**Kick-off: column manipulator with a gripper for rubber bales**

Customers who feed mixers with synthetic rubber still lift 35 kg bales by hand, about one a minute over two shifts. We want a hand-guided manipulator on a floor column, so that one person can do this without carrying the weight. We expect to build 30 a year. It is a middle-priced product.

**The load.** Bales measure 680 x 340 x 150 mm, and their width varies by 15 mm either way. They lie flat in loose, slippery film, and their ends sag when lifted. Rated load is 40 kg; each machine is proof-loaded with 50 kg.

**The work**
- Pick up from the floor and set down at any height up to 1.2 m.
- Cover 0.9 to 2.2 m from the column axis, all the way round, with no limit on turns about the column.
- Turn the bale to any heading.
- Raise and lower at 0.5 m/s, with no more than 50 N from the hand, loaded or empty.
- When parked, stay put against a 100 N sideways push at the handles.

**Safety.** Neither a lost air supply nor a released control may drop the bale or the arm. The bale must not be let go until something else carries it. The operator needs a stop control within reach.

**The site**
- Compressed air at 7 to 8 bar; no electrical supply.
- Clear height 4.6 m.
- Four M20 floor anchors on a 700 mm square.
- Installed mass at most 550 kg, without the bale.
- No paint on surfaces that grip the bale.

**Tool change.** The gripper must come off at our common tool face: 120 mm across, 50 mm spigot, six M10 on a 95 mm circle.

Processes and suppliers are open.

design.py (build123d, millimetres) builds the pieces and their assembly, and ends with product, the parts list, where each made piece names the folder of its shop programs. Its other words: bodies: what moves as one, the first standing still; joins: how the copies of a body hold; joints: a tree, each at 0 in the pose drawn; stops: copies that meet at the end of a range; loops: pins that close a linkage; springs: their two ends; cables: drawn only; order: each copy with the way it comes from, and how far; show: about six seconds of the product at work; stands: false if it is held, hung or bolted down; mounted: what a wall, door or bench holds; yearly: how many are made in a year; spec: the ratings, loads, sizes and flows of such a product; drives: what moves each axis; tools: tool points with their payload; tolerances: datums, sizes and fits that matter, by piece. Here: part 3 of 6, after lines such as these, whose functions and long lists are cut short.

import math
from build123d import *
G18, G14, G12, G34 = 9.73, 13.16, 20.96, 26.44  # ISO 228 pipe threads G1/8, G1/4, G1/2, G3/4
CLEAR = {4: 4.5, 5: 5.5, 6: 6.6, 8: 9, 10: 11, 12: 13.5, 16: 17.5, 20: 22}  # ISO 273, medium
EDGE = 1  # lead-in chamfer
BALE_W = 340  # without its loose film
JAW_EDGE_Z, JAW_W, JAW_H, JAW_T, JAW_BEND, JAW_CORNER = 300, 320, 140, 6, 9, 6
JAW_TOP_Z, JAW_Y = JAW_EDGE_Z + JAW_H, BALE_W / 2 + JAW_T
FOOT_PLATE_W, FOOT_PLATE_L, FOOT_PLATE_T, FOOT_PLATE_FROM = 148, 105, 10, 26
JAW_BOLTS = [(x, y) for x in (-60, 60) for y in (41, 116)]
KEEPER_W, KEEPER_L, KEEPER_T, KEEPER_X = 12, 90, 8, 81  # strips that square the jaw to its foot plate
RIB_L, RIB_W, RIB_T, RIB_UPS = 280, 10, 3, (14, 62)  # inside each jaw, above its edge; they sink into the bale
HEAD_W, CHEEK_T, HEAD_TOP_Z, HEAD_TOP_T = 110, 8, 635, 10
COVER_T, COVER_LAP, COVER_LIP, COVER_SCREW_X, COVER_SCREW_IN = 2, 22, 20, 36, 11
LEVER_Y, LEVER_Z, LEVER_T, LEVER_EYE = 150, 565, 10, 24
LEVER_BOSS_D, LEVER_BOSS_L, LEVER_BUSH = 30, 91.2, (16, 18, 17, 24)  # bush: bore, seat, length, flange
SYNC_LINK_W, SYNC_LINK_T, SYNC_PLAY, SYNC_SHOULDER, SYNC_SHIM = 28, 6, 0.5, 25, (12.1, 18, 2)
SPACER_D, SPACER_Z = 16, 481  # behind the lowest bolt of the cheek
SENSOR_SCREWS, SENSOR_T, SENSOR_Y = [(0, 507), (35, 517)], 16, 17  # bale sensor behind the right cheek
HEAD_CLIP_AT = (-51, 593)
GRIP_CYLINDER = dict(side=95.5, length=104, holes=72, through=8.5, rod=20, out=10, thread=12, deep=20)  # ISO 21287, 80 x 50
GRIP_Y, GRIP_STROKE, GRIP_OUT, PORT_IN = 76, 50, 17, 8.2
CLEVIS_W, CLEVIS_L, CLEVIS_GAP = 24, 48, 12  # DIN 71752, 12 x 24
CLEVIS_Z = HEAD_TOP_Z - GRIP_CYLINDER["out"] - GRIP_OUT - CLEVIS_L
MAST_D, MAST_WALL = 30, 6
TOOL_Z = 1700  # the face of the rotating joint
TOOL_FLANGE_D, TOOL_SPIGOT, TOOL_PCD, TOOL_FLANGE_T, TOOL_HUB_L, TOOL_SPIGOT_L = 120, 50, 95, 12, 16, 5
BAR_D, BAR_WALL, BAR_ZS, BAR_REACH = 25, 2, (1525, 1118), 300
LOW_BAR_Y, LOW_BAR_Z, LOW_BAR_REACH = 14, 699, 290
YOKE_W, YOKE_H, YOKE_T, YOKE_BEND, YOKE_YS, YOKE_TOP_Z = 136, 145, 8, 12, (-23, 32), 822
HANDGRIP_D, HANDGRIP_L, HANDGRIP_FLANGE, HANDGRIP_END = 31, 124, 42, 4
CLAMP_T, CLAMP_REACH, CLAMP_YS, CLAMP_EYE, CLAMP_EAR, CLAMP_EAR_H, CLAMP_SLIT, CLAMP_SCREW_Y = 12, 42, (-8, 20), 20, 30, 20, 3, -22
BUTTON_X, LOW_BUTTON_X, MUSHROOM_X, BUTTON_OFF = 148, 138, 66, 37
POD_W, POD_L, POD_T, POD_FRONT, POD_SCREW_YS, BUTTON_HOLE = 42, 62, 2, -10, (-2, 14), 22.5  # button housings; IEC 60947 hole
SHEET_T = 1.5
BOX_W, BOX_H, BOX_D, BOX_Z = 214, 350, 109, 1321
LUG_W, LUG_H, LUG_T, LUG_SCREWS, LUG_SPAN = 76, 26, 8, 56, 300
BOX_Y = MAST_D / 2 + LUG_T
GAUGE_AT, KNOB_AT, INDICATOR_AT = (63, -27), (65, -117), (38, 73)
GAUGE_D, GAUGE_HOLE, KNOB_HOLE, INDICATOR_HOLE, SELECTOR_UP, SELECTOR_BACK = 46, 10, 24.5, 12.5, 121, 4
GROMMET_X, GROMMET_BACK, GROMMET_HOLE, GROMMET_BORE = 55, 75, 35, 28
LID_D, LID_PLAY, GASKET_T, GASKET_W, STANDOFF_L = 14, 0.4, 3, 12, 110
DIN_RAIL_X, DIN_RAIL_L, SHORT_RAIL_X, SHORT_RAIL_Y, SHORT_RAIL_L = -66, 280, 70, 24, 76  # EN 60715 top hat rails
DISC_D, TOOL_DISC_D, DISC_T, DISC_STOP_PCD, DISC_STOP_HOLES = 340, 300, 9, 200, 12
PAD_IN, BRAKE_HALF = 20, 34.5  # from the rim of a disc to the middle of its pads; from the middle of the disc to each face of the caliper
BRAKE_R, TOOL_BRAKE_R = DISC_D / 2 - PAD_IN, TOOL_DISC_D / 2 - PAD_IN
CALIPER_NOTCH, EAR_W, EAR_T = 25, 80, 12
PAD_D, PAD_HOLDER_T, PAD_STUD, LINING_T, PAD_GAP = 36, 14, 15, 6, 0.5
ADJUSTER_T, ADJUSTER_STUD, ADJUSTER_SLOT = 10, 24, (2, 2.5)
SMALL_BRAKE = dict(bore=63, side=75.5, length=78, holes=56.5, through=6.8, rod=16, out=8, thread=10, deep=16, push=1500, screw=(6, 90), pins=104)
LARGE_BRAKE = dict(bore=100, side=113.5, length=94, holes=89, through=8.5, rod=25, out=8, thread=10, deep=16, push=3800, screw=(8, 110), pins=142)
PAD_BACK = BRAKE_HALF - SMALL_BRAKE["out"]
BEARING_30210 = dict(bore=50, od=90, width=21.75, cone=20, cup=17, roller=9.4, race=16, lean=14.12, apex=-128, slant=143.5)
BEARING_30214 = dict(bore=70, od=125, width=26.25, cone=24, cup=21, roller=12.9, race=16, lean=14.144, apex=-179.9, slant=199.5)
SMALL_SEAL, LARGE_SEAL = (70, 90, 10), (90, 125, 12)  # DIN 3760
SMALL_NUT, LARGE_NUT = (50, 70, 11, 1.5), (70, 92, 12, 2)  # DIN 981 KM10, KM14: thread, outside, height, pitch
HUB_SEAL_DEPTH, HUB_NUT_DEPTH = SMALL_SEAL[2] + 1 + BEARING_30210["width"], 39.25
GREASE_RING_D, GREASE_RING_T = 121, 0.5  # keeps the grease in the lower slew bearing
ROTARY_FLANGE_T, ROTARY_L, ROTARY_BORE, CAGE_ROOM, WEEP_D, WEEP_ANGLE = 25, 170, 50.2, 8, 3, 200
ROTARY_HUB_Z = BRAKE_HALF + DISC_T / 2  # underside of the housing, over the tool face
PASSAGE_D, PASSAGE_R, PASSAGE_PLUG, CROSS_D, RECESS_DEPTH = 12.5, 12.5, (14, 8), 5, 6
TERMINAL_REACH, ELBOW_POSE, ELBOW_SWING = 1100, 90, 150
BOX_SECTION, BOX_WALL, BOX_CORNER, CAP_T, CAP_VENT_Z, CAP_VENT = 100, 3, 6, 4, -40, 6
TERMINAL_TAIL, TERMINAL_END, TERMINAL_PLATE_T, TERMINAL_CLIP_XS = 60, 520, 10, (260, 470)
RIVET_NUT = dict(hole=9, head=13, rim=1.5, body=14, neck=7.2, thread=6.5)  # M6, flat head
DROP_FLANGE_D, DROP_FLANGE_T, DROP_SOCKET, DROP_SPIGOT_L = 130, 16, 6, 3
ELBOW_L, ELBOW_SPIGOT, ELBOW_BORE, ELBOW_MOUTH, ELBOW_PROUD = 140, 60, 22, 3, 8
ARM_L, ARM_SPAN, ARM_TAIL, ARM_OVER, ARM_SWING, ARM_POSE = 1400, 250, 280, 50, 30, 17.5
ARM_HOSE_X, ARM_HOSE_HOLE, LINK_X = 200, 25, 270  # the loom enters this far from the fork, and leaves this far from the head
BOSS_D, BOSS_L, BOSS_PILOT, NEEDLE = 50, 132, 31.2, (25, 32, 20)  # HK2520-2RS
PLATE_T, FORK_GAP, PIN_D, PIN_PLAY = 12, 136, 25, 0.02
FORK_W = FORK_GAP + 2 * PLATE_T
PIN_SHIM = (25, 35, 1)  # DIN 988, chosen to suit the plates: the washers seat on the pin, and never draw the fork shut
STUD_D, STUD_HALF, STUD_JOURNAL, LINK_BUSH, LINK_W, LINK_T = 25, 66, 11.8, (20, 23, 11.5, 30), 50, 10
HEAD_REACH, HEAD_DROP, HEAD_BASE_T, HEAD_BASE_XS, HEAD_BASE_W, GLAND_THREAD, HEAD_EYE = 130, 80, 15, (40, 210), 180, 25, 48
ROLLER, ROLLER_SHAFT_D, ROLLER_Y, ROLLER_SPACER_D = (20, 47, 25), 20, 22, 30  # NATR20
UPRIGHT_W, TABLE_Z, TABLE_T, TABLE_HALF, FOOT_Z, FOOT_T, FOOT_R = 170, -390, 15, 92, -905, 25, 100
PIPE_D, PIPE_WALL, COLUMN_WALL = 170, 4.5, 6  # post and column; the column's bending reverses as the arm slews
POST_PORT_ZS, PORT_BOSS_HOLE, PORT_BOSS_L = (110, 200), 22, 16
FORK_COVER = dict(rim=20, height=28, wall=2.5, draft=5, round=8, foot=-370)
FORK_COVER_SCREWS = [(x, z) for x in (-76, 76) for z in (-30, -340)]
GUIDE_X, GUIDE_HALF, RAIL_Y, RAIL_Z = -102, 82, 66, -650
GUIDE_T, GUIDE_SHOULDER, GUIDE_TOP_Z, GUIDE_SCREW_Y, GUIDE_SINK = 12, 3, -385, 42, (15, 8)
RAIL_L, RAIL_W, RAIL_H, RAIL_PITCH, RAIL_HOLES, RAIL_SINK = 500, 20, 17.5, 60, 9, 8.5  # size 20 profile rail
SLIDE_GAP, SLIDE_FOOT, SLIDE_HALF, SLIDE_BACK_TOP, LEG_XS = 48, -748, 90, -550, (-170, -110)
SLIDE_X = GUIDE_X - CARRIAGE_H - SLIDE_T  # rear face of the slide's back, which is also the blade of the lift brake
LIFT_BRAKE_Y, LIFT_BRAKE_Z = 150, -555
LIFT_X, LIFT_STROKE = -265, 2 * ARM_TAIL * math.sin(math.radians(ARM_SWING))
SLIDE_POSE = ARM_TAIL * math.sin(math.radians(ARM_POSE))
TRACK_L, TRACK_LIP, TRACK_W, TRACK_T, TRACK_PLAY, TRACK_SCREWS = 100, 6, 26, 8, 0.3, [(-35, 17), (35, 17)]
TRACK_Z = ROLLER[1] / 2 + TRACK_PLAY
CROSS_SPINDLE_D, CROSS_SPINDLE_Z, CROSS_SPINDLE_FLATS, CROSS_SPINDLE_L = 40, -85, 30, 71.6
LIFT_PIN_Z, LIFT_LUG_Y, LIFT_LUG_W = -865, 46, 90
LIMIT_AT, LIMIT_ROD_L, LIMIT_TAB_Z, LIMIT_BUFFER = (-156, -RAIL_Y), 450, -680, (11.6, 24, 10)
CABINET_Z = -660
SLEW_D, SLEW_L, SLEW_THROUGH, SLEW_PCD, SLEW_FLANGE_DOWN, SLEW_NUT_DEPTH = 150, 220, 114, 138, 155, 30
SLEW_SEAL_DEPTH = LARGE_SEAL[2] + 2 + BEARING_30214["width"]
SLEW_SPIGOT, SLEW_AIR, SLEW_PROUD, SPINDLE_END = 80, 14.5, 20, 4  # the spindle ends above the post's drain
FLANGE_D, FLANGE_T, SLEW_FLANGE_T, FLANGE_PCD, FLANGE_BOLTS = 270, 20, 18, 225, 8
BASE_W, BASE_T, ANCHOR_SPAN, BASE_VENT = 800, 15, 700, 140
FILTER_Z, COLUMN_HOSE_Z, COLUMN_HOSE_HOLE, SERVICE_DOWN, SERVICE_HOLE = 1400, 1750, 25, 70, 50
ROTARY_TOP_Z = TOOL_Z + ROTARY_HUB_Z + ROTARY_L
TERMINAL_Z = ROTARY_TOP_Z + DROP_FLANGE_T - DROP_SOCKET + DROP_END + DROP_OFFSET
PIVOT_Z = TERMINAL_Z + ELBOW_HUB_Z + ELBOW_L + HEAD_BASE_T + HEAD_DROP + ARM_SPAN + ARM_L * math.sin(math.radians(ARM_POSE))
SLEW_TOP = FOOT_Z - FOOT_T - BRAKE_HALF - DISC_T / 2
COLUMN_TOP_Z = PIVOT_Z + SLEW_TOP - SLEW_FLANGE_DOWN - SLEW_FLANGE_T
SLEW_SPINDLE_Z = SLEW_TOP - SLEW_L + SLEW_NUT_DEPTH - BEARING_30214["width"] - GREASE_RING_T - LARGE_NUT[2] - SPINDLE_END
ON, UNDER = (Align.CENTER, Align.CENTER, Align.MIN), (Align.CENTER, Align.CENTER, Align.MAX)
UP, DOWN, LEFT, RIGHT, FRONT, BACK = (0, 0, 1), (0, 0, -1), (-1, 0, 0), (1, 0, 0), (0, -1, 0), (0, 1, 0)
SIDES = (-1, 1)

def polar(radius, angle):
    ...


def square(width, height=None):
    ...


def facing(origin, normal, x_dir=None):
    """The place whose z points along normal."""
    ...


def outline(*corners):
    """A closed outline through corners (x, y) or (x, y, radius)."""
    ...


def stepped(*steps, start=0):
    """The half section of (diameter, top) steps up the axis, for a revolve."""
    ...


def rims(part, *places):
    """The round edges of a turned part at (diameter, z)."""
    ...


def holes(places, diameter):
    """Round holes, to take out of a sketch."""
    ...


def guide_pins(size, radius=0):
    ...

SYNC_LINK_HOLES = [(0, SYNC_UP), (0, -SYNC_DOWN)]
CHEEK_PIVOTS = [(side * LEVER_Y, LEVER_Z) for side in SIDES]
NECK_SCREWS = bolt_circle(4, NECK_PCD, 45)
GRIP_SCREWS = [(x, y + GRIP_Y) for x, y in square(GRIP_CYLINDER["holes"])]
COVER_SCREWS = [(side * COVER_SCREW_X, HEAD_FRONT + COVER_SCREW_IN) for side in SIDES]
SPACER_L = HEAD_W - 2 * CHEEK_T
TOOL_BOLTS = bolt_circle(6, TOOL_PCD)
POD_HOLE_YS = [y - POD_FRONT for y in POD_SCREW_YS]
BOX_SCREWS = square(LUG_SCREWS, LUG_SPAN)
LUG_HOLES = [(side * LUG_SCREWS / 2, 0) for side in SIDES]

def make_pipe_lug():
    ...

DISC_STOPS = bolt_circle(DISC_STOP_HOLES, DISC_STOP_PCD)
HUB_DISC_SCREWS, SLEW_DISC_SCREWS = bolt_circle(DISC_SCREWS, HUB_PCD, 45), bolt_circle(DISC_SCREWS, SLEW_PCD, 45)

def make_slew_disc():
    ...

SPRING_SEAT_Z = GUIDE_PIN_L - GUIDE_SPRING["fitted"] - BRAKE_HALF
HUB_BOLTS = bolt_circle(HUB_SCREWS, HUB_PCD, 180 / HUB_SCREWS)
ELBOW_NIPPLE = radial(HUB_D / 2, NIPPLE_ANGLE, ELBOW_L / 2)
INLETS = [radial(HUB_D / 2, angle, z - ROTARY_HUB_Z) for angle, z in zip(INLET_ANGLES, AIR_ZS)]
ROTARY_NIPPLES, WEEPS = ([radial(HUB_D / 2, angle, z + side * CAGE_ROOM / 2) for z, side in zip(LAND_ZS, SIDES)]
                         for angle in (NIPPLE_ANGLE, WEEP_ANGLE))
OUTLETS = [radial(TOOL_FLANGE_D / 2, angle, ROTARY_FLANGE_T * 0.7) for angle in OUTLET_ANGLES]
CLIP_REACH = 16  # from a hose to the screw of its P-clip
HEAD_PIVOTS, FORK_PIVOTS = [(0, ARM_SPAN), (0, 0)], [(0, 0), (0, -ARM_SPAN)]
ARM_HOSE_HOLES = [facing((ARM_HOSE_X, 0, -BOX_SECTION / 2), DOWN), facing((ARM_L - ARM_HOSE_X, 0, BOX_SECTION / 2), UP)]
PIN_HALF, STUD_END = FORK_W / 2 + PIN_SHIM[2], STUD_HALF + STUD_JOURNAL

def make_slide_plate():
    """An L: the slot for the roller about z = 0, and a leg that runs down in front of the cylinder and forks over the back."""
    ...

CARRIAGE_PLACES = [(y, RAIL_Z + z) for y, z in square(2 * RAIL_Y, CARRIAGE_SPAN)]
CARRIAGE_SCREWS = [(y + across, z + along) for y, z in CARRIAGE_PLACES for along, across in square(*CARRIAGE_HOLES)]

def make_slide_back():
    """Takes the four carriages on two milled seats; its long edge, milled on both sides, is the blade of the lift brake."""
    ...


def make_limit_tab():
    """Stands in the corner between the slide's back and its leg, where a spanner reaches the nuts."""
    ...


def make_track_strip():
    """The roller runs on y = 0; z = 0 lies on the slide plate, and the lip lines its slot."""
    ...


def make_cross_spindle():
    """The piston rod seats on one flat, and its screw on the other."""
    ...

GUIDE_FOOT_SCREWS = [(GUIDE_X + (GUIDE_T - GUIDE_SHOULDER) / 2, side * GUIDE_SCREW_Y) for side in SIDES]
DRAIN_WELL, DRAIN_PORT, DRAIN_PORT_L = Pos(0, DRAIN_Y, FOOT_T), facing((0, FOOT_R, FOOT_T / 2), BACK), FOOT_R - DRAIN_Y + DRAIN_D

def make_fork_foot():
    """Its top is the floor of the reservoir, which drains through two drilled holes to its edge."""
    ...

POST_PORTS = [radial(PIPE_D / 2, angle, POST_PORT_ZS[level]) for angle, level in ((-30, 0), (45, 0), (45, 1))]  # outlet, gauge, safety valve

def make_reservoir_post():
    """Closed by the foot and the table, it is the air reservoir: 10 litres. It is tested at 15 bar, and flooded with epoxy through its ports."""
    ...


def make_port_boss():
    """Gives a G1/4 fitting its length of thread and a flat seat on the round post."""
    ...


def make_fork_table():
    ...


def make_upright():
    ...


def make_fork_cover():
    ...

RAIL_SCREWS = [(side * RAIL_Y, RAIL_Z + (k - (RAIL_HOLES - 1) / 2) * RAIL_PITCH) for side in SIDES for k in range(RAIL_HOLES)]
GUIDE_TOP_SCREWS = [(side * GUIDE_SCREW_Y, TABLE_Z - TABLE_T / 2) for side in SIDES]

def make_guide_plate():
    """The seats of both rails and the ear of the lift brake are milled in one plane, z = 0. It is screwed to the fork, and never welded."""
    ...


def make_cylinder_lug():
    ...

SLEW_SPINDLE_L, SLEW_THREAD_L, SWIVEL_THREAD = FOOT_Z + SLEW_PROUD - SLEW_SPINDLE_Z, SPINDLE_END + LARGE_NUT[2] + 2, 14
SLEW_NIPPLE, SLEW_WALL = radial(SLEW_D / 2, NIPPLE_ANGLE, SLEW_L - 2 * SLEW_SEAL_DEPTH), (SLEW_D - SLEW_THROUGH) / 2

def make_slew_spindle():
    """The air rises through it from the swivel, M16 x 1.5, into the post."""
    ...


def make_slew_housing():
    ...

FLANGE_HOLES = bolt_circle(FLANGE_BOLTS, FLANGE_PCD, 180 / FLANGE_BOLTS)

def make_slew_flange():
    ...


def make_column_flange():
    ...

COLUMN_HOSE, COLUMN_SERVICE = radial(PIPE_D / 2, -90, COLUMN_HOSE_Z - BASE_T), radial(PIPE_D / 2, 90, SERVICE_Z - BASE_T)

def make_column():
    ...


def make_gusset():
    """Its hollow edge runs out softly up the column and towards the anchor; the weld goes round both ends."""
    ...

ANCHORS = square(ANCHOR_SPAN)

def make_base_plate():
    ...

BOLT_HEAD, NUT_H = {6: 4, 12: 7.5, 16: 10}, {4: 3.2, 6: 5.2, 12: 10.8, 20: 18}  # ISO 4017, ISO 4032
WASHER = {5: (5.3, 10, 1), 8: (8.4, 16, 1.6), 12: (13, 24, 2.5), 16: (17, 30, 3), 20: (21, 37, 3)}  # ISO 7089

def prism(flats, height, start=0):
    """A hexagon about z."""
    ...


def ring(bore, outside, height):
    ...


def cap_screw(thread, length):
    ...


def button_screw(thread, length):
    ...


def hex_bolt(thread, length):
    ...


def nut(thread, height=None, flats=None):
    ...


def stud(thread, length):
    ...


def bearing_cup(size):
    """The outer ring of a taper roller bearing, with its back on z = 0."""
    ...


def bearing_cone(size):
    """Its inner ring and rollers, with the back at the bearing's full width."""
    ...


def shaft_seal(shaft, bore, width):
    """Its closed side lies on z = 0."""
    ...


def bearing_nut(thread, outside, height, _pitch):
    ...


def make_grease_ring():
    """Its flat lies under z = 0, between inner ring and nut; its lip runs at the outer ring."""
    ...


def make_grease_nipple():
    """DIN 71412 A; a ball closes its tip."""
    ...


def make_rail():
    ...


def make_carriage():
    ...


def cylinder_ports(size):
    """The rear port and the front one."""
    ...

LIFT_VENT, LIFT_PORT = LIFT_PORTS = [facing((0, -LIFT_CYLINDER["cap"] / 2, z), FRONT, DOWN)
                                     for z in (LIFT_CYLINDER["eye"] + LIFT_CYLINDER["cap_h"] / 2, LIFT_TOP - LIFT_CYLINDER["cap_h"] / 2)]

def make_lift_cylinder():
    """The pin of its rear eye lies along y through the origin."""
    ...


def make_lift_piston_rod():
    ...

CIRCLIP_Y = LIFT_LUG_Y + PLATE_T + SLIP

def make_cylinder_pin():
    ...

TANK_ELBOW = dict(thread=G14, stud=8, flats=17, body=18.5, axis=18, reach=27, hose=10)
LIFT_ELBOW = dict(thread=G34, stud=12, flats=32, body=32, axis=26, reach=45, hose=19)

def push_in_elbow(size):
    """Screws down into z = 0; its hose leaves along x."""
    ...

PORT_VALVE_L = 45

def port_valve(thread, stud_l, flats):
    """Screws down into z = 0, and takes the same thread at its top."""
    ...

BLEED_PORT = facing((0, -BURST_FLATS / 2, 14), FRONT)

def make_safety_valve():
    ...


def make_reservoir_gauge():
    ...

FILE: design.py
def inline_fitting(thread, stud_l, flats, length, hose):
    """Screws down into z = 0; its hose leaves along z."""
    with BuildPart() as fitting:
        Cylinder(thread / 2, stud_l, align=UNDER)
        add(prism(flats, length / 3))
        Cylinder(flats / 2 - 1, length, align=ON)
        with Locations((0, 0, length)):
            Hole(hose / 2, length / 2)
    return fitting.part


SUPPLY_HOSE, INLINE_L, SWIVEL_L = 12, 48, 50


def make_exhaust_valve():
    with BuildPart() as valve:
        add(inline_fitting(G12, 10, 27, INLINE_L, SUPPLY_HOSE))
        with Locations((0, 0, INLINE_L * 0.6)):
            add(ring(25, 34, INLINE_L / 3))  # the sleeve that shuts and vents
    return valve.part


def make_silencer():
    with BuildPart() as silencer:
        Cylinder(G34 / 2, LIFT_ELBOW["stud"], align=UNDER)
        add(prism(30, 8))
        with Locations((0, 0, 8)):
            Cone(13, 9, 36, align=ON)
    return silencer.part


def make_swivel_stem():
    with BuildPart() as stem:
        Cylinder(16 / 2, SWIVEL_THREAD - 2, align=UNDER)
        add(prism(24, 8))
        revolve(stepped((14, SWIVEL_L / 2 - 5), (20, SWIVEL_L / 2)), Axis.Z)
        Hole(9 / 2)
    return stem.part


def make_swivel_body():
    with BuildPart() as body:
        revolve(stepped((30, SWIVEL_L - 15), (22, SWIVEL_L), start=8.2), Axis.Z)
        revolve(stepped((14.1, SWIVEL_L / 2 - 5.05), (20.1, SWIVEL_L / 2 + 0.05), (SUPPLY_HOSE, SWIVEL_L)), Axis.Z, mode=Mode.SUBTRACT)
    return body.part


FILTER_W, FILTER_AT, FILTER_BRACKET_T = 70, (0, -60, 40), 3
FILTER_PORTS = [Pos(FILTER_AT) * facing((side * FILTER_W / 2, 0, 0), (side, 0, 0)) for side in SIDES]


def make_filter_regulator():
    """Its bracket lies on z = 0, with y up."""
    with BuildPart() as unit:
        with BuildSketch():
            with Locations((0, -30)):
                RectangleRounded(LUG_W, 86, 5)
            add(holes(LUG_HOLES, CLEAR[6]), mode=Mode.SUBTRACT)
        extrude(amount=FILTER_BRACKET_T)
        with Locations(FILTER_AT):
            Box(FILTER_W, 50, 2 * FILTER_AT[2] - FILTER_BRACKET_T)
            Cylinder(50 / 2, 60, align=ON)  # gauge
        with Locations(facing(FILTER_AT, BACK)):
            Cylinder(38 / 2, 95, align=ON)  # knob
            Cylinder(56 / 2, 140, align=UNDER)  # bowl
            Cylinder(14 / 2, 160, align=UNDER)
        with Locations(*FILTER_PORTS):
            Hole(G12 / 2, 14)
    return unit.part


BUTTON_THREAD, BUTTON_THREAD_L, BEZEL_D, BEZEL_H, BUTTON_D, VALVE_L = 22, 12, 31, 9, 26, 46
MUSHROOM_D, BUTTON_HOSE, CAP_FIT = 40, 6, 0.08


def make_bezel():
    with BuildPart() as bezel:
        revolve(stepped((BUTTON_THREAD, 0), (BEZEL_D, BEZEL_H), start=-BUTTON_THREAD_L), Axis.Z)
        chamfer(rims(bezel, (BEZEL_D, BEZEL_H)), EDGE)
        with Locations((0, 0, BEZEL_H)):
            Hole((BUTTON_D - CAP_FIT) / 2, BEZEL_H / 2)
    return bezel.part


def make_button_cap():
    with BuildPart() as button:
        revolve(stepped((BUTTON_D, BEZEL_H + 3), start=BEZEL_H / 2), Axis.Z)
        fillet(rims(button, (BUTTON_D, BEZEL_H + 3)), 1.5)
    return button.part


def make_mushroom_cap():
    with BuildPart() as button:
        revolve(stepped((BUTTON_D, BEZEL_H + 6), (MUSHROOM_D, BEZEL_H + 18), start=BEZEL_H / 2), Axis.Z)
        fillet(rims(button, (MUSHROOM_D, BEZEL_H + 18)), 8)
    return button.part


def make_selector_knob():
    with BuildPart() as knob:
        add(make_button_cap())
        with BuildSketch(Plane.XY.offset(BEZEL_H + 2)):
            SlotOverall(BUTTON_D - 2, 7)
        extrude(amount=13)
    return knob.part


def make_button_valve():
    """Its ring nut bears on z = 0, behind the panel."""
    with BuildPart() as valve:
        Cylinder(28 / 2, BUTTON_THREAD_L, align=UNDER)
        with Locations((0, 0, -BUTTON_THREAD_L)):
            Box(28, 28, VALVE_L - BUTTON_THREAD_L, align=UNDER)
        Cylinder(BUTTON_THREAD / 2, BUTTON_THREAD_L, align=UNDER, mode=Mode.SUBTRACT)
        with Locations(facing((0, 0, -VALVE_L), DOWN)):
            Hole(BUTTON_HOSE / 2, 10)
    return valve.part


GAUGE_H, GAUGE_FACE, GAUGE_STEM, GAUGE_RIM = 22, 18, 11, 3


def make_gauge_case():
    with BuildPart() as case:
        revolve(stepped((G18, 0), (GAUGE_D, GAUGE_H), start=-GAUGE_STEM), Axis.Z)
        fillet(rims(case, (GAUGE_D, GAUGE_H)), 2)
        with Locations((0, 0, GAUGE_H)):
            Hole(GAUGE_D / 2 - GAUGE_RIM, GAUGE_H - GAUGE_FACE)
    return case.part


def make_gauge_dial():
    with BuildPart() as dial:
        Cylinder(GAUGE_D / 2 - GAUGE_RIM, 1, align=ON)
        with Locations((0, 0, 1)), PolarLocations(GAUGE_D / 2 - GAUGE_RIM - 4, 11, -45, 297):
            Box(4, 0.8, 0.3, align=UNDER, mode=Mode.SUBTRACT)
        Hole(3 / 2)
    return dial.part


def make_gauge_pointer():
    with BuildPart() as pointer:
        with BuildSketch():
            Polygon((-5, -1.2), (15, -0.3), (15, 0.3), (-5, 1.2), align=None)
            Circle(2.5)
        extrude(amount=1)
        Cylinder(3 / 2, 1, align=UNDER)
    return pointer.part


CONNECTOR_L = 26


def make_gauge_connector():
    with BuildPart() as connector:
        add(prism(15, GAUGE_STEM + 1))
        Cylinder(10 / 2, CONNECTOR_L, align=ON)
        revolve(stepped((G18, GAUGE_STEM), (4, CONNECTOR_L)), Axis.Z, mode=Mode.SUBTRACT)
    return connector.part


REGULATOR_THREAD, REGULATOR_NECK, REGULATOR_STEM, REGULATOR_L, PANEL_NUT_H = 24, 8, 10, 50, 6
KNOB_D, KNOB_H = 30, 28


def make_grip_regulator():
    """z = 0 is the face of the panel; its body lies behind."""
    with BuildPart() as regulator:
        revolve(stepped((REGULATOR_THREAD, REGULATOR_NECK), (REGULATOR_STEM, REGULATOR_NECK + 15), start=-SHEET_T), Axis.Z)
        with Locations((0, 0, -SHEET_T)):
            Box(40, 40, REGULATOR_L, align=UNDER)
        fillet(regulator.edges().filter_by(Axis.Z).sort_by(SortBy.LENGTH)[-4:], 6)
    return regulator.part


def make_regulator_knob():
    with BuildPart() as knob:
        Cylinder(KNOB_D / 2, KNOB_H, align=ON)
        fillet(rims(knob, (KNOB_D, KNOB_H)), 3)
        with PolarLocations(KNOB_D / 2 + 1, 12):
            Cylinder(2, KNOB_H, align=ON, mode=Mode.SUBTRACT)
        Cylinder((REGULATOR_STEM - CAP_FIT) / 2, 15, align=ON, mode=Mode.SUBTRACT)
    return knob.part


INDICATOR_THREAD, INDICATOR_L = 12, 24


def make_indicator():
    with BuildPart() as eye:
        revolve(stepped((INDICATOR_THREAD, 0), (17, 9), start=-INDICATOR_L), Axis.Z)
        fillet(rims(eye, (17, 9)), 5)
    return eye.part


SENSOR_ZS, PLUNGER_D, BALE_TOP_Z = (495, 529), 8, 419


def make_sensor_valve():
    """Drawn in the side view of the head, from the face of the cheek inward."""
    (near, _), (far, _) = SENSOR_SCREWS
    with BuildPart() as valve:
        with BuildSketch():
            add(outline((near - 9, SENSOR_ZS[0], 3), (far + 9, SENSOR_ZS[0], 3), (far + 9, SENSOR_ZS[1], 3), (near - 9, SENSOR_ZS[1], 3)))
            add(holes(SENSOR_SCREWS, 6), mode=Mode.SUBTRACT)
        extrude(amount=-SENSOR_T)
        with Locations(facing((SENSOR_Y, SENSOR_ZS[0], -SENSOR_T / 2), FRONT)):
            Hole(PLUNGER_D / 2, 25)
    return valve.part


def make_sensor_plunger():
    with BuildPart() as plunger:
        revolve(stepped((22, 6), (PLUNGER_D, SENSOR_ZS[0] + 25 - BALE_TOP_Z)), Axis.Z)
        fillet(rims(plunger, (22, 0)), 3)
    return plunger.part


DIN_W, DIN_H = 35, 7.5


def din_rail(length):
    half = [(DIN_W / 2 - 4, 0), (DIN_W / 2 - 4, DIN_H - 1), (DIN_W / 2, DIN_H - 1), (DIN_W / 2, DIN_H), (DIN_W / 2 - 5, DIN_H), (DIN_W / 2 - 5, 1)]
    with BuildPart() as rail:
        with BuildSketch(Plane.XZ):
            Polygon(*half, *[(-x, z) for x, z in half[::-1]], align=None)
        extrude(amount=length / 2, both=True)
    return rail.part


RAIL_UNIT_W = 60
# along the rail, height, diameter of its knob or pilot head, place on the rail
CABINET_UNITS = {"Empty regulator": (44, 50, 30, 110), "Load regulator": (44, 50, 30, 60), "Shuttle valve": (24, 30, 12, 20),
                 "Relay valve": (64, 62, 50, -30), "Supply manifold": (40, 62, 0, -85)}
BOX_UNITS = {"Or valve": (50, 32, 12, 100), "Two-hand block": (44, 45, 12, 50), "Flip-flop valve": (24, 50, 12, 13),
             "Release timer": (26, 60, 22, -15), "Threshold valve": (26, 45, 16, -43), "Grip valve": (36, 62, 20, -77),
             "Tool manifold": (30, 40, 0, -115)}
# on the short rails: cabinet, control box
SHORT_RAIL_UNITS = [{"Lowering valve": (24, 40, 0, -26), "Set-down valve": (24, 40, 0, 0), "Blocking shuttle": (24, 40, 0, 26)},
                    {"Interlock valve": (24, 40, 0, -26), "Stop valve": (24, 40, 0, 0), "Brake valve": (24, 40, 0, 26)}]
UNIT_SIZES = {**CABINET_UNITS, **BOX_UNITS, **SHORT_RAIL_UNITS[0], **SHORT_RAIL_UNITS[1]}


def rail_unit(length, height, knob, _place):
    """A valve on a foot that clips over the top hat rail."""
    with BuildPart() as unit:
        with Locations((0, 0, DIN_H - 3)):
            Box(RAIL_UNIT_W, length, height + 3, align=ON)
        fillet(unit.edges().filter_by(Axis.Z), 2)
        Box(DIN_W, length, DIN_H, align=ON, mode=Mode.SUBTRACT)
        if knob:
            with Locations((0, 0, DIN_H + height)):
                Cylinder(knob / 2, 18, align=ON)
    return unit.part


def grommet(hole, bore, wall, overlap=2.5):
    """Lines a hole in a wall that lies under z = 0."""
    lip = hole + 2 * overlap
    with BuildPart() as liner:
        revolve(stepped((lip, -wall), (hole, 0), (lip, 2.2), start=-wall - 2.2), Axis.Z)
        fillet(rims(liner, (lip, -wall - 2.2), (lip, 2.2)), 1.5)
        Hole(bore / 2)
    return liner.part


CLIP_W, CLIP_T, LOOM_D = 15, 1.6, 15
GLAND_STUD, GLAND_H = 8, 27


def make_loom_gland():
    with BuildPart() as gland:
        revolve(stepped((GLAND_THREAD, GLAND_H), start=-GLAND_STUD), Axis.Z)
        fillet(rims(gland, (GLAND_THREAD, GLAND_H)), 3)
        add(prism(29, 6.5))
        add(prism(29, 10, 12))
        Hole(LOOM_D / 2)
    return gland.part


def p_clip(hose):
    """Its screw goes down through the origin, and its hose runs along x."""
    with BuildPart() as clip:
        with BuildSketch(Plane.YZ):
            with Locations((CLIP_REACH, hose / 2 + CLIP_T)):
                Circle(hose / 2 + CLIP_T)
            with Locations((-CLIP_W / 2, 0)):
                Rectangle(CLIP_REACH + CLIP_W / 2, CLIP_T, align=(Align.MIN, Align.MIN))
            add(holes([(CLIP_REACH, hose / 2 + CLIP_T)], hose), mode=Mode.SUBTRACT)
        extrude(amount=CLIP_W / 2, both=True)
        Hole(6.4 / 2)
    return clip.part


TIE_W, TIE_T = 4.8, 1.3


def band(rounds, grow):
    """The outline that is drawn tight round circles (x, y, radius), listed anticlockwise."""
    corners = []
    for (x, y, r), (next_x, next_y, next_r) in zip(rounds, rounds[1:] + rounds[:1]):
        angle = math.degrees(math.atan2(next_y - y, next_x - x) - math.acos((r - next_r) / math.hypot(next_x - x, next_y - y)))
        corners += [Vector(x, y) + Vector(polar(r + grow, angle)), Vector(next_x, next_y) + Vector(polar(next_r + grow, angle))]
    with BuildSketch() as flat:
        Polygon(*[a for a, b in zip(corners, corners[1:] + corners[:1]) if (a - b).length > 1e-6], align=None)
        for x, y, r in rounds:
            if r + grow:
                add(holes([(x, y)], 2 * (r + grow)))
    return flat.sketch


def cable_tie(*rounds):
    x, y, r = rounds[0]
    with BuildPart() as tie:
        with BuildSketch():
            add(band(rounds, TIE_T))
            with Locations((x, y + r + 2.5)):
                Rectangle(6, 5)
            add(band(rounds, 0), mode=Mode.SUBTRACT)
        extrude(amount=TIE_W / 2, both=True)
    return tie.part


def make_handgrip():
    """Its closed end is z = 0."""
    with BuildPart() as grip:
        revolve(stepped((HANDGRIP_FLANGE, 5 - HANDGRIP_L), (HANDGRIP_D, -8), (HANDGRIP_D + 3, 0), start=-HANDGRIP_L), Axis.Z)
        fillet(rims(grip, (HANDGRIP_D + 3, 0), (HANDGRIP_FLANGE, 5 - HANDGRIP_L)), 2)
        with Locations(*[(0, 0, -z) for z in range(20, HANDGRIP_L - 10, 12)]):
            add(ring(HANDGRIP_D - 1.6, HANDGRIP_D, 1.5), mode=Mode.SUBTRACT)
        with Locations((0, 0, -HANDGRIP_END)):
            Cylinder((BAR_D - 0.4) / 2, HANDGRIP_L, align=UNDER, mode=Mode.SUBTRACT)
    return grip.part


def make_passage_plug():
    thread, length = PASSAGE_PLUG
    with BuildPart() as plug:
        Cylinder(thread / 2, length, align=UNDER)
        add(prism(7, -length / 2), mode=Mode.SUBTRACT)
    return plug.part


BALE_BACK = [(-340, 352), (-180, 402), (0, BALE_TOP_Z), (170, 409), (325, 372)]
BALE_BELLY = [(315, 250), (170, 272), (0, 277), (-180, 252), (-355, 226)]


def make_bale():
    """Its ends droop from the jaws."""
    with BuildPart() as bale:
        with BuildSketch(Plane.XZ):
            with BuildLine():
                Spline(*BALE_BACK)
                Line(BALE_BACK[-1], BALE_BELLY[0])
                Spline(*BALE_BELLY)
                Line(BALE_BELLY[-1], BALE_BACK[0])
            make_face()
        extrude(amount=BALE_W / 2, both=True)
        fillet(bale.edges(), 28)
    return bale.part


# ================================================================ where the pieces sit
def pair(inner, thickness):
    """Two plates drawn in xy, stood upright either side of y = 0."""
    return [Location(Plane.XZ.offset(inner)), Location(Plane.XZ.offset(-inner - thickness))]


def ends(frame, half):
    """Two places on a frame's y axis whose z points outward and whose y points up."""
    return [frame * facing((0, side * half, 0), (0, side, 0), (-side, 0, 0)) for side in SIDES]


def spread(frames, points, z=0):
    return [frame * Pos(x, y, z) for frame in frames for x, y in points]


def raised(places, z):
    return [place * Pos(0, 0, z) for place in places]


def flipped(places, z=0):
    return [place * FLIP for place in raised(places, z)]


def copies(piece, places):
    return [place * piece for place in places]


WORLD, FLIP, ABOUT = Location(), Rot(180, 0, 0), Rot(0, 0, 180)
ARM_RUN, ARM_FALL = polar(ARM_L, ARM_POSE)
COLUMN = Pos(ARM_RUN + HEAD_REACH, TERMINAL_REACH, 0)
TURRET = COLUMN * Pos(0, 0, PIVOT_Z) * ABOUT
UPPER, LOWER = ARMS = [TURRET * Pos(x, 0, z) * Rot(0, ARM_POSE, 0) for x, z in FORK_PIVOTS]
SLIDE = TURRET * Pos(0, 0, SLIDE_POSE)
HEAD = TURRET * Pos(ARM_RUN, 0, -ARM_SPAN - ARM_FALL)
TERMINAL = Pos(0, TERMINAL_REACH, TERMINAL_Z) * Rot(0, 0, -ELBOW_POSE)

# column and slew
COLUMN_FOOT, COLUMN_TOP = COLUMN * Pos(0, 0, BASE_T), COLUMN * Pos(0, 0, COLUMN_TOP_Z)
GUSSETS = [COLUMN_FOOT * Rot(0, 0, angle) * Pos(PIPE_D / 2, 0, 0) * Location(Plane.XZ) for angle in range(45, 360, 90)]
ANCHOR_SEATS, ANCHOR_L = spread([COLUMN_FOOT], ANCHORS), 50  # an anchor goes 170 deep into the concrete, and is drawn from the floor up
COLUMN_GROMMET = COLUMN_FOOT * COLUMN_HOSE
FLANGE_SEATS = spread([COLUMN_TOP], FLANGE_HOLES, SLEW_FLANGE_T)
SLEW_HOUSING = COLUMN * Pos(0, 0, PIVOT_Z + SLEW_TOP - SLEW_L)
SLEW_FACE = SLEW_HOUSING * Pos(0, 0, SLEW_L)
SLEW_BEARINGS = [SLEW_FACE * Pos(0, 0, -SLEW_SEAL_DEPTH), SLEW_HOUSING * Pos(0, 0, SLEW_NUT_DEPTH) * FLIP]
SLEW_SPINDLE = TURRET * Pos(0, 0, SLEW_SPINDLE_Z)
PIPE_LUGS = [frame * Pos(0, 0, z) * Location(Plane.XZ.offset(PIPE_D / 2))
             for frame, z in ((COLUMN, FILTER_Z), (TURRET, CABINET_Z - LUG_SPAN / 2), (TURRET, CABINET_Z + LUG_SPAN / 2))]
FILTER = PIPE_LUGS[0] * Pos(0, 0, PLATE_T)
FILTER_SCREWS = spread([FILTER], LUG_HOLES, FILTER_BRACKET_T)
FILTER_IN, FILTER_OUT = (FILTER * port for port in FILTER_PORTS[::-1])
EXHAUST_VALVE = FILTER_OUT * Pos(0, 0, PORT_VALVE_L)

# fork, slide and lift cylinder
FOOT = TURRET * Pos(0, 0, FOOT_Z)
PORT_BOSSES = [FOOT * port * Pos(0, 0, -PIPE_WALL - EDGE) for port in POST_PORTS]
TANK_OUTLET, TANK_GAUGE, TANK_RELIEF = raised(PORT_BOSSES, PORT_BOSS_L)
TANK_DRAIN = FOOT * Pos(0, 0, -FOOT_T) * DRAIN_PORT
FORK_COVERS = ends(TURRET, FORK_W / 2)
FORK_COVER_SEATS = spread(FORK_COVERS, FORK_COVER_SCREWS, FORK_COVER["wall"])
GUIDE = TURRET * Location(Plane.YZ.offset(GUIDE_X))
GUIDE_TOP_SEATS = flipped(spread([GUIDE], GUIDE_TOP_SCREWS), GUIDE_SINK[1] - GUIDE_SHOULDER)
GUIDE_FOOT_SEATS = flipped(spread([FOOT], GUIDE_FOOT_SCREWS), -FOOT_T)
RAILS = [TURRET * facing((GUIDE_X, side * RAIL_Y, RAIL_Z), LEFT, UP) for side in SIDES]
CARRIAGES = [SLIDE * facing((GUIDE_X, y, z), LEFT, UP) for y, z in CARRIAGE_PLACES]
RAIL_SEATS = flipped(spread([GUIDE], RAIL_SCREWS), RAIL_SINK - RAIL_H)
SLIDE_BACK = SLIDE * Location(Plane.YZ.offset(SLIDE_X))
CARRIAGE_SEATS = flipped(spread([SLIDE_BACK], CARRIAGE_SCREWS))
TRACKS = [face * Rot(0, 0, angle) * Pos(0, TRACK_Z, 0) for face in ends(SLIDE * Pos(LIFT_X, 0, 0), SLIDE_GAP / 2 + PLATE_T) for angle in (0, 180)]
TRACK_SEATS = spread(TRACKS, TRACK_SCREWS, TRACK_T)
CROSS_SPINDLE = SLIDE * Pos(LIFT_X, 0, CROSS_SPINDLE_Z)
LIFT_EYE = TURRET * Pos(LIFT_X, 0, LIFT_PIN_Z)
CIRCLIPS = ends(LIFT_EYE, CIRCLIP_Y)
BURST_VALVE = LIFT_EYE * LIFT_PORT
BLEED_VALVE = BURST_VALVE * BLEED_PORT
BLOCKING_VALVE = BURST_VALVE * Pos(0, 0, PORT_VALVE_L)
LIMIT_BUFFERS = [TURRET * Pos(*LIMIT_AT, LIMIT_TAB_Z - LIFT_STROKE / 2) * FLIP, TURRET * Pos(*LIMIT_AT, LIMIT_TAB_Z + PLATE_T + LIFT_STROKE / 2)]
LIMIT_WASHERS = raised(LIMIT_BUFFERS, LIMIT_BUFFER[2])
LIMIT_NUTS = [FOOT * Pos(LIMIT_AT),
              *[washer * Pos(0, 0, WASHER[12][2] + k * NUT_H[12]) for washer, ks in zip(LIMIT_WASHERS, ((1, 0), (0, 1))) for k in ks]]

# parallelogram
PIVOTS = [arm * Pos(x, 0, 0) for arm in ARMS for x in (0, ARM_L)]
STUDS = [arm * Pos(LINK_X, 0, 0) for arm in ARMS]
ROLLER_AXIS = UPPER * Pos(-ARM_TAIL, 0, 0)
ACROSS = Location(Plane.XZ)
NEEDLES = [place for pivot in PIVOTS for place in ends(pivot, BOSS_L / 2 - NEEDLE[2] - 0.3)]
THRUST_WASHERS = [place for pivot in PIVOTS for place in ends(pivot, BOSS_L / 2)]
ROLLERS = ends(ROLLER_AXIS, ROLLER_Y)
PIN_SHIMS = [place for pivot in PIVOTS for place in ends(pivot, FORK_W / 2)]
PIN_WASHERS = [*raised(PIN_SHIMS, PIN_SHIM[2]), *ends(ROLLER_AXIS, BOX_SECTION / 2 + PLATE_T),
               *[place for axis in STUDS for place in ends(axis, STUD_END)], *ends(CROSS_SPINDLE, SLIDE_GAP / 2 + PLATE_T)]
LINK_Y = STUD_HALF + (LINK_BUSH[1] - LINK_BUSH[0]) / 2
LINKS = ends(STUDS[0] * Rot(0, -ARM_POSE, 0), LINK_Y)
LINK_BUSHES = flipped(spread(LINKS, FORK_PIVOTS))
END_CAPS = [*[arm * facing((x, 0, 0), way, UP) for arm in ARMS for x, way in ((-ARM_OVER, LEFT), (ARM_L + ARM_OVER, RIGHT))],
            TERMINAL * facing((-TERMINAL_TAIL, 0, 0), LEFT, UP)]
ARM_GROMMETS = [LOWER * place for place in ARM_HOSE_HOLES]
HEAD_BASE = HEAD * Pos(HEAD_REACH, 0, -HEAD_DROP - HEAD_BASE_T)

# elbow, terminal arm and rotating joint
HUBS = [HEAD_BASE * Pos(0, 0, -ELBOW_L), Pos(0, 0, TOOL_Z + ROTARY_HUB_Z)]

HUB_BEARINGS = [place for hub_foot, length in zip(HUBS, (ELBOW_L, ROTARY_L))
                for place in (hub_foot * Pos(0, 0, HUB_SEAL_DEPTH) * FLIP, hub_foot * Pos(0, 0, length - HUB_NUT_DEPTH))]
HUB_NUTS = flipped(HUB_BEARINGS[1::2], BEARING_30210["width"] + SMALL_NUT[2])
DROP_FLANGE = Pos(0, 0, ROTARY_TOP_Z)
HUB_SEATS = spread([HEAD_BASE], HUB_BOLTS, HEAD_BASE_T) + spread([DROP_FLANGE], HUB_BOLTS, DROP_FLANGE_T)
DISC_SEATS = spread([SLEW_FACE], SLEW_DISC_SCREWS, DISC_T) + flipped(spread(HUBS, HUB_DISC_SCREWS), -DISC_T)
NIPPLES = [SLEW_HOUSING * SLEW_NIPPLE, HUBS[0] * ELBOW_NIPPLE, *[HUBS[1] * place for place in ROTARY_NIPPLES]]
ELBOW_STOP = HUBS[0] * Pos(*DISC_STOPS[0], 0)
DECK = TERMINAL * ABOUT * Pos(0, 0, BOX_SECTION / 2)
TOOL_FACE = Pos(0, 0, TOOL_Z)
TOOL_SEATS = flipped(spread([TOOL_FACE], TOOL_BOLTS), -EAR_T - TOOL_FLANGE_T)
RIVET_NUTS = [TERMINAL * Pos(x, CLIP_REACH, -BOX_SECTION / 2) * FLIP for x in TERMINAL_CLIP_XS]
LOOM_CLIPS = raised(RIVET_NUTS, RIVET_NUT["rim"])

# brakes: slew, lift, elbow, tool; all stand open
BRAKES = [FOOT * Pos(BRAKE_R, 0, -FOOT_T - BRAKE_HALF) * FLIP, TURRET * facing((GUIDE_X - BRAKE_HALF, LIFT_BRAKE_Y, LIFT_BRAKE_Z), LEFT, BACK),
          DECK * Pos(BRAKE_R, 0, EAR_T + BRAKE_HALF), TOOL_FACE * ABOUT * Pos(TOOL_BRAKE_R, 0, BRAKE_HALF)]
BRAKE_SIZES = [LARGE_BRAKE, LARGE_BRAKE, SMALL_BRAKE, SMALL_BRAKE]
BRAKE_CYLINDERS = raised(BRAKES, BRAKE_HALF)
BRAKE_RODS = raised(BRAKES, PAD_BACK)
ADJUSTERS = flipped(BRAKES, -DISC_T / 2 - PAD_GAP - LINING_T - ADJUSTER_T)
LININGS = flipped(BRAKE_RODS, -PAD_HOLDER_T) + flipped(ADJUSTERS, -ADJUSTER_T)
BRAKE_SEATS = [seat for place, size in zip(BRAKE_CYLINDERS, BRAKE_SIZES) for seat in spread([place], square(size["holes"]), size["length"])]
GUIDE_PINS = [seat for place, size in zip(BRAKES, BRAKE_SIZES) for seat in spread([place], guide_pins(size), -BRAKE_HALF)]
GUIDE_SPRINGS = raised(GUIDE_PINS, BRAKE_HALF + SPRING_SEAT_Z)
BRAKE_ELBOWS = [place * cylinder_ports(size)[1] for place, size in zip(BRAKE_CYLINDERS, BRAKE_SIZES)]
INLET_ELBOWS, OUTLET_ELBOWS = [HUBS[1] * inlet for inlet in INLETS], [TOOL_FACE * outlet * ABOUT for outlet in OUTLETS]
ELBOWS = INLET_ELBOWS + OUTLET_ELBOWS

# cabinet and control box
CABINET, CONTROL_BOX = BOXES = [TURRET * facing((0, -PIPE_D / 2 - PLATE_T, CABINET_Z), BACK, LEFT), Pos(0, BOX_Y, BOX_Z) * Location(Plane.XZ)]
STANDOFFS = flipped(spread(BOXES, BOX_SCREWS), -SHEET_T)
LIDS = flipped(BOXES, -2 * SHEET_T - STANDOFF_L)
LID_SEATS = spread(LIDS, BOX_SCREWS)
DIN_RAILS, SHORT_RAILS = ([box * Pos(x, y, -SHEET_T) * Rot(0, 180, 0) for box in BOXES] for x, y in ((DIN_RAIL_X, 0), (SHORT_RAIL_X, SHORT_RAIL_Y)))
GROMMETS = [box * facing((side * GROMMET_X, end * BOX_H / 2, -GROMMET_BACK), (0, end, 0)) for box in BOXES for end in SIDES for side in SIDES]
BOX_LUGS = [CONTROL_BOX * Pos(0, side * LUG_SPAN / 2, 0) for side in SIDES]
BOX_NUTS = spread(BOX_LUGS, LUG_HOLES, LUG_T)
GAUGE, REGULATOR, INDICATOR = spread([CONTROL_BOX], (GAUGE_AT, KNOB_AT, INDICATOR_AT))
RAIL_UNITS = {name: rail * Pos(0, size[3], 0) for rail, units in zip(DIN_RAILS + SHORT_RAILS, (CABINET_UNITS, BOX_UNITS, *SHORT_RAIL_UNITS))
              for name, size in units.items()}

# handlebars. A station is its side, the x of its button, its bar's y and z, and whether the button is above or below
STATIONS = [*[(side, BUTTON_X, 0, z, -1) for z in BAR_ZS for side in SIDES], *[(side, LOW_BUTTON_X, LOW_BAR_Y, LOW_BAR_Z, 1) for side in SIDES],
            (1, LOW_BUTTON_X, LOW_BAR_Y, LOW_BAR_Z, -1), (1, -MUSHROOM_X, 0, BAR_ZS[0], 1), (-1, LOW_BUTTON_X, LOW_BAR_Y, LOW_BAR_Z, -1)]
CLAMPS = [Pos(side * (x - (POD_W + CLAMP_T) / 2), y, z) * Location(Plane.YZ) for side, x, y, z, _ in STATIONS[:6] + STATIONS[7:8]]
CLAMP_SEATS = [clamp * facing((CLAMP_SCREW_Y, CLAMP_EAR_H / 2, 0), BACK) for clamp in CLAMPS]
PODS = [*[Pos(side * x, y + POD_FRONT, z + up * BUTTON_OFF) for side, x, y, z, up in STATIONS],
        Pos((BOX_W + POD_W) / 2, BOX_Y + SELECTOR_BACK, BOX_Z + SELECTOR_UP)]
POD_SEATS = [pod * facing((side * (POD_T - POD_W / 2), y, 0), (side, 0, 0))
             for pod, side in zip(PODS, [station[0] for station in STATIONS] + [1]) for y in POD_HOLE_YS]
POD_NUTS = flipped(POD_SEATS[-2:], -POD_T - SHEET_T)
BUTTONS = [pod * Location(Plane.XZ) for pod in PODS]
HANDLEBARS = [Pos(0, 0, z) * Rot(0, 0, angle) for z in BAR_ZS for angle in (180, 0)]
LOW_BARS = [facing((side * YOKE_W / 2, LOW_BAR_Y, LOW_BAR_Z), (side, 0, 0)) for side in SIDES]
HANDGRIPS = [facing((side * reach, y, z), (side, 0, 0))
             for reach, y, z in (*[(BAR_REACH, 0, z) for z in BAR_ZS], (LOW_BAR_REACH, LOW_BAR_Y, LOW_BAR_Z)) for side in SIDES]

# hoses on the tool, as (x, y, radius) where they are tied
MAST_HOSES = [(*polar(MAST_D / 2 + radius + 0.1, angle), radius) for radius, angle in ((3, 90), (4, 145), (4, 170))]
BAR_HOSE = (BAR_D / 2 + 3.1, 0, 3)
LEFT_LEG_HOSE, RIGHT_LEG_HOSES = (-YOKE_W / 2 - 4.1, -12, 4), [(YOKE_W / 2 + 6.1, y, 6) for y in (-19, -6.8)]
RIGHT_LEG = [(YOKE_W / 2 - inward, YOKE_YS[rear], 0) for inward, rear in ((0, 1), (YOKE_T, 1), (YOKE_T, 0))]
LEFT_LEG = [(inward - YOKE_W / 2, YOKE_YS[rear], 0) for inward, rear in ((YOKE_T, 1), (0, 1), (0, 0), (YOKE_T, 0))]
MAST_TIE_ZS, RIGHT_TIE_ZS, LEFT_TIE_Z = (1029, 898), (799, 757), 741
BAR_TIES = [Pos(x, 0, z) * Location(Plane.YZ) for x, z in zip((80, 53), BAR_ZS)]
HOSE_TIE = facing((-46, 24, 1066), (-2, 2, 2), (1, 1, 0))

# jaw head
CHEEKS = [Location(Plane.YZ.offset(x)) for x in (-HEAD_W / 2, HEAD_W / 2 - CHEEK_T)]
SPACER = facing((-SPACER_L / 2, 0, SPACER_Z), RIGHT)
NECK = Pos(0, 0, HEAD_TOP_Z)
NECK_SEATS = flipped(spread([NECK], NECK_SCREWS), -HEAD_TOP_T)
COVER_SEATS = spread([NECK], COVER_SCREWS, COVER_T)
CHEEK_SEATS = [facing((-HEAD_W / 2, 0, SPACER_Z), LEFT), *spread(CHEEKS[1:], [(0, SPACER_Z), *SENSOR_SCREWS, HEAD_CLIP_AT], CHEEK_T)]
HEAD_CLIP = CHEEK_SEATS[-1] * Pos(0, 0, -CHEEK_T) * FLIP * Rot(0, 0, -90)
GRIP = Pos(0, GRIP_Y, HEAD_TOP_Z) * ABOUT
GRIP_SEATS = spread([NECK], GRIP_SCREWS, GRIP_CYLINDER["length"])
GRIP_PORTS = [GRIP * port * Rot(0, 0, angle) for port, angle in zip(cylinder_ports(GRIP_CYLINDER), (0, -90))]
CLEVIS = Pos(0, GRIP_Y, CLEVIS_Z)
BLOCK = CLEVIS * Location(Plane.YZ)
LEVERS = [turn * Pos(0, -LEVER_Y, LEVER_Z) * Location(Plane.YZ) for turn in (WORLD, ABOUT)]
LEVER_BUSHES = [place for lever in LEVERS for place in (lever * Pos(0, 0, LEVER_BOSS_L / 2), lever * FLIP * Pos(0, 0, LEVER_BOSS_L / 2))]
JAWS = [turn * Pos(0, -JAW_Y, JAW_TOP_Z) for turn in (WORLD, ABOUT)]
KEEPERS = spread(JAWS, [(side * KEEPER_X, FOOT_PLATE_FROM + KEEPER_L / 2) for side in SIDES])
JAW_RIBS = [jaw * facing((0, JAW_T, up - JAW_H), BACK, RIGHT) for jaw in JAWS for up in RIB_UPS]
JAW_SEATS, JAW_SCREWS = spread(JAWS, JAW_BOLTS, FOOT_PLATE_T), flipped(spread(JAWS, JAW_BOLTS), -JAW_T)
SYNC = Pos(0, 0, LEVER_Z) * Location(Plane.YZ)
SYNC_HALF = LEVER_T / 2 + SYNC_PLAY + SYNC_LINK_T
SYNC_AXES = spread([SYNC], SYNC_LINK_HOLES)
LEVER_PINS = spread(CHEEKS[:1], CHEEK_PIVOTS)
LINK_PINS = [*raised(SYNC_AXES, SYNC_HALF - SYNC_SHOULDER), CLEVIS * Location(Plane.YZ.offset(CLEVIS_W / 2 - SYNC_SHOULDER))]

if __name__ == "__main__":
    assembly = Compound(children=[
        COLUMN * make_base_plate(),  # Base plate-1
        COLUMN_FOOT * make_column(),  # Column-1
        COLUMN_GROMMET * grommet(COLUMN_HOSE_HOLE, SUPPLY_HOSE + 2, COLUMN_WALL + 1, overlap=1.5),  # Column grommet-1
        *copies(make_gusset(), GUSSETS),  # Gusset
        COLUMN_TOP * Pos(0, 0, -FLANGE_T) * make_column_flange(),  # Column flange-1
        *copies(make_pipe_lug(), PIPE_LUGS),  # Pipe lug
        *copies(stud(20, ANCHOR_L), raised(ANCHOR_SEATS, ANCHOR_L - BASE_T)),  # Anchor
        *copies(ring(*WASHER[20]), ANCHOR_SEATS),  # Anchor washer
        *copies(nut(20), raised(ANCHOR_SEATS, WASHER[20][2])),  # Anchor nut
        FILTER * make_filter_regulator(),  # Filter regulator-1
        *copies(cap_screw(6, 16), FILTER_SCREWS),  # Filter screw
        FILTER_IN * inline_fitting(G12, 10, 24, INLINE_L / 2, SUPPLY_HOSE),  # Inlet fitting-1
        FILTER_OUT * port_valve(G12, 10, 27),  # Check valve-1
        EXHAUST_VALVE * make_exhaust_valve(),  # Exhaust valve-1
        SLEW_HOUSING * make_slew_housing(),  # Slew housing-1
        COLUMN_TOP * make_slew_flange(),  # Slew flange-1
        *copies(ring(*WASHER[16]), FLANGE_SEATS),  # Flange washer
        *copies(hex_bolt(16, 45), raised(FLANGE_SEATS, WASHER[16][2])),  # Flange bolt
        *copies(bearing_cup(BEARING_30214), SLEW_BEARINGS),  # Slew bearing outer ring
        *copies(bearing_cone(BEARING_30214), SLEW_BEARINGS),  # Slew bearing inner ring
        SLEW_FACE * FLIP * shaft_seal(*LARGE_SEAL),  # Slew seal-1
        SLEW_FACE * make_slew_disc(),  # Slew disc-1
        *copies(button_screw(6, 20), DISC_SEATS),  # Disc screw
        SLEW_SPINDLE * make_slew_spindle(),  # Slew spindle-1
        SLEW_SPINDLE * Pos(0, 0, SPINDLE_END + LARGE_NUT[2] + GREASE_RING_T) * make_grease_ring(),  # Grease ring-1
        *copies(make_grease_nipple(), NIPPLES),  # Grease nipple
        SLEW_SPINDLE * Pos(0, 0, SPINDLE_END) * bearing_nut(*LARGE_NUT),  # Slew nut-1
        SLEW_SPINDLE * FLIP * make_swivel_stem(),  # Swivel stem-1
        SLEW_SPINDLE * FLIP * make_swivel_body(),  # Swivel body-1

        FOOT * Pos(0, 0, -FOOT_T) * make_fork_foot(),  # Fork foot-1
        FOOT * make_reservoir_post(),  # Reservoir post-1
        *copies(make_port_boss(), PORT_BOSSES),  # Port boss
        TURRET * Pos(0, 0, TABLE_Z - TABLE_T) * make_fork_table(),  # Fork table-1
        *copies(make_upright(), [TURRET * side for side in pair(FORK_GAP / 2, PLATE_T)]),  # Upright
        GUIDE * make_guide_plate(),  # Guide plate-1
        *copies(cap_screw(8, 25), GUIDE_TOP_SEATS),  # Guide top screw
        *copies(cap_screw(8, 40), GUIDE_FOOT_SEATS),  # Guide foot screw
        *copies(make_cylinder_lug(), [LIFT_EYE * side for side in pair(LIFT_LUG_Y, PLATE_T)]),  # Cylinder lug
        TANK_OUTLET * ABOUT * push_in_elbow(TANK_ELBOW),  # Reservoir elbow-1
        TANK_GAUGE * make_reservoir_gauge(),  # Reservoir gauge-1
        TANK_RELIEF * make_safety_valve(),  # Safety valve-1
        TANK_DRAIN * inline_fitting(G14, 8, 17, 24, 4),  # Drain valve-1
        *copies(make_fork_cover(), FORK_COVERS),  # Fork cover
        *copies(button_screw(5, 12), FORK_COVER_SEATS + COVER_SEATS),  # Cover screw
        *copies(make_rail(), RAILS),  # Rail
        *copies(cap_screw(5, 20), RAIL_SEATS),  # Rail screw
        *copies(make_carriage(), CARRIAGES),  # Carriage
        *copies(ring(*WASHER[5]), CARRIAGE_SEATS),  # Carriage washer
        *copies(cap_screw(5, 16), raised(CARRIAGE_SEATS, WASHER[5][2])),  # Carriage screw
        FOOT * Pos(*LIMIT_AT, LIMIT_ROD_L - FOOT_T) * stud(12, LIMIT_ROD_L),  # Limit rod-1
        *copies(nut(12), LIMIT_NUTS),  # Limit nut
        *copies(ring(*WASHER[12]), LIMIT_WASHERS),  # Limit washer
        *copies(ring(*LIMIT_BUFFER), LIMIT_BUFFERS),  # Limit buffer
        *copies(make_slide_plate(), [SLIDE * side for side in pair(SLIDE_GAP / 2, PLATE_T)]),  # Slide plate
        SLIDE_BACK * make_slide_back(),  # Slide back-1
        SLIDE * Pos(*LIMIT_AT, LIMIT_TAB_Z) * make_limit_tab(),  # Limit tab-1
        *copies(make_track_strip(), TRACKS),  # Track strip
        *copies(button_screw(6, 20), TRACK_SEATS),  # Track screw
        CROSS_SPINDLE * facing((0, 0, 0), BACK, UP) * make_cross_spindle(),  # Cross spindle-1
        LIFT_EYE * make_lift_cylinder(),  # Lift cylinder-1
        CROSS_SPINDLE * Pos(0, 0, -CROSS_SPINDLE_FLATS / 2) * FLIP * make_lift_piston_rod(),  # Lift piston rod-1
        CROSS_SPINDLE * Pos(0, 0, CROSS_SPINDLE_FLATS / 2) * cap_screw(20, 60),  # Piston rod screw-1
        LIFT_EYE * ACROSS * make_cylinder_pin(),  # Cylinder pin-1
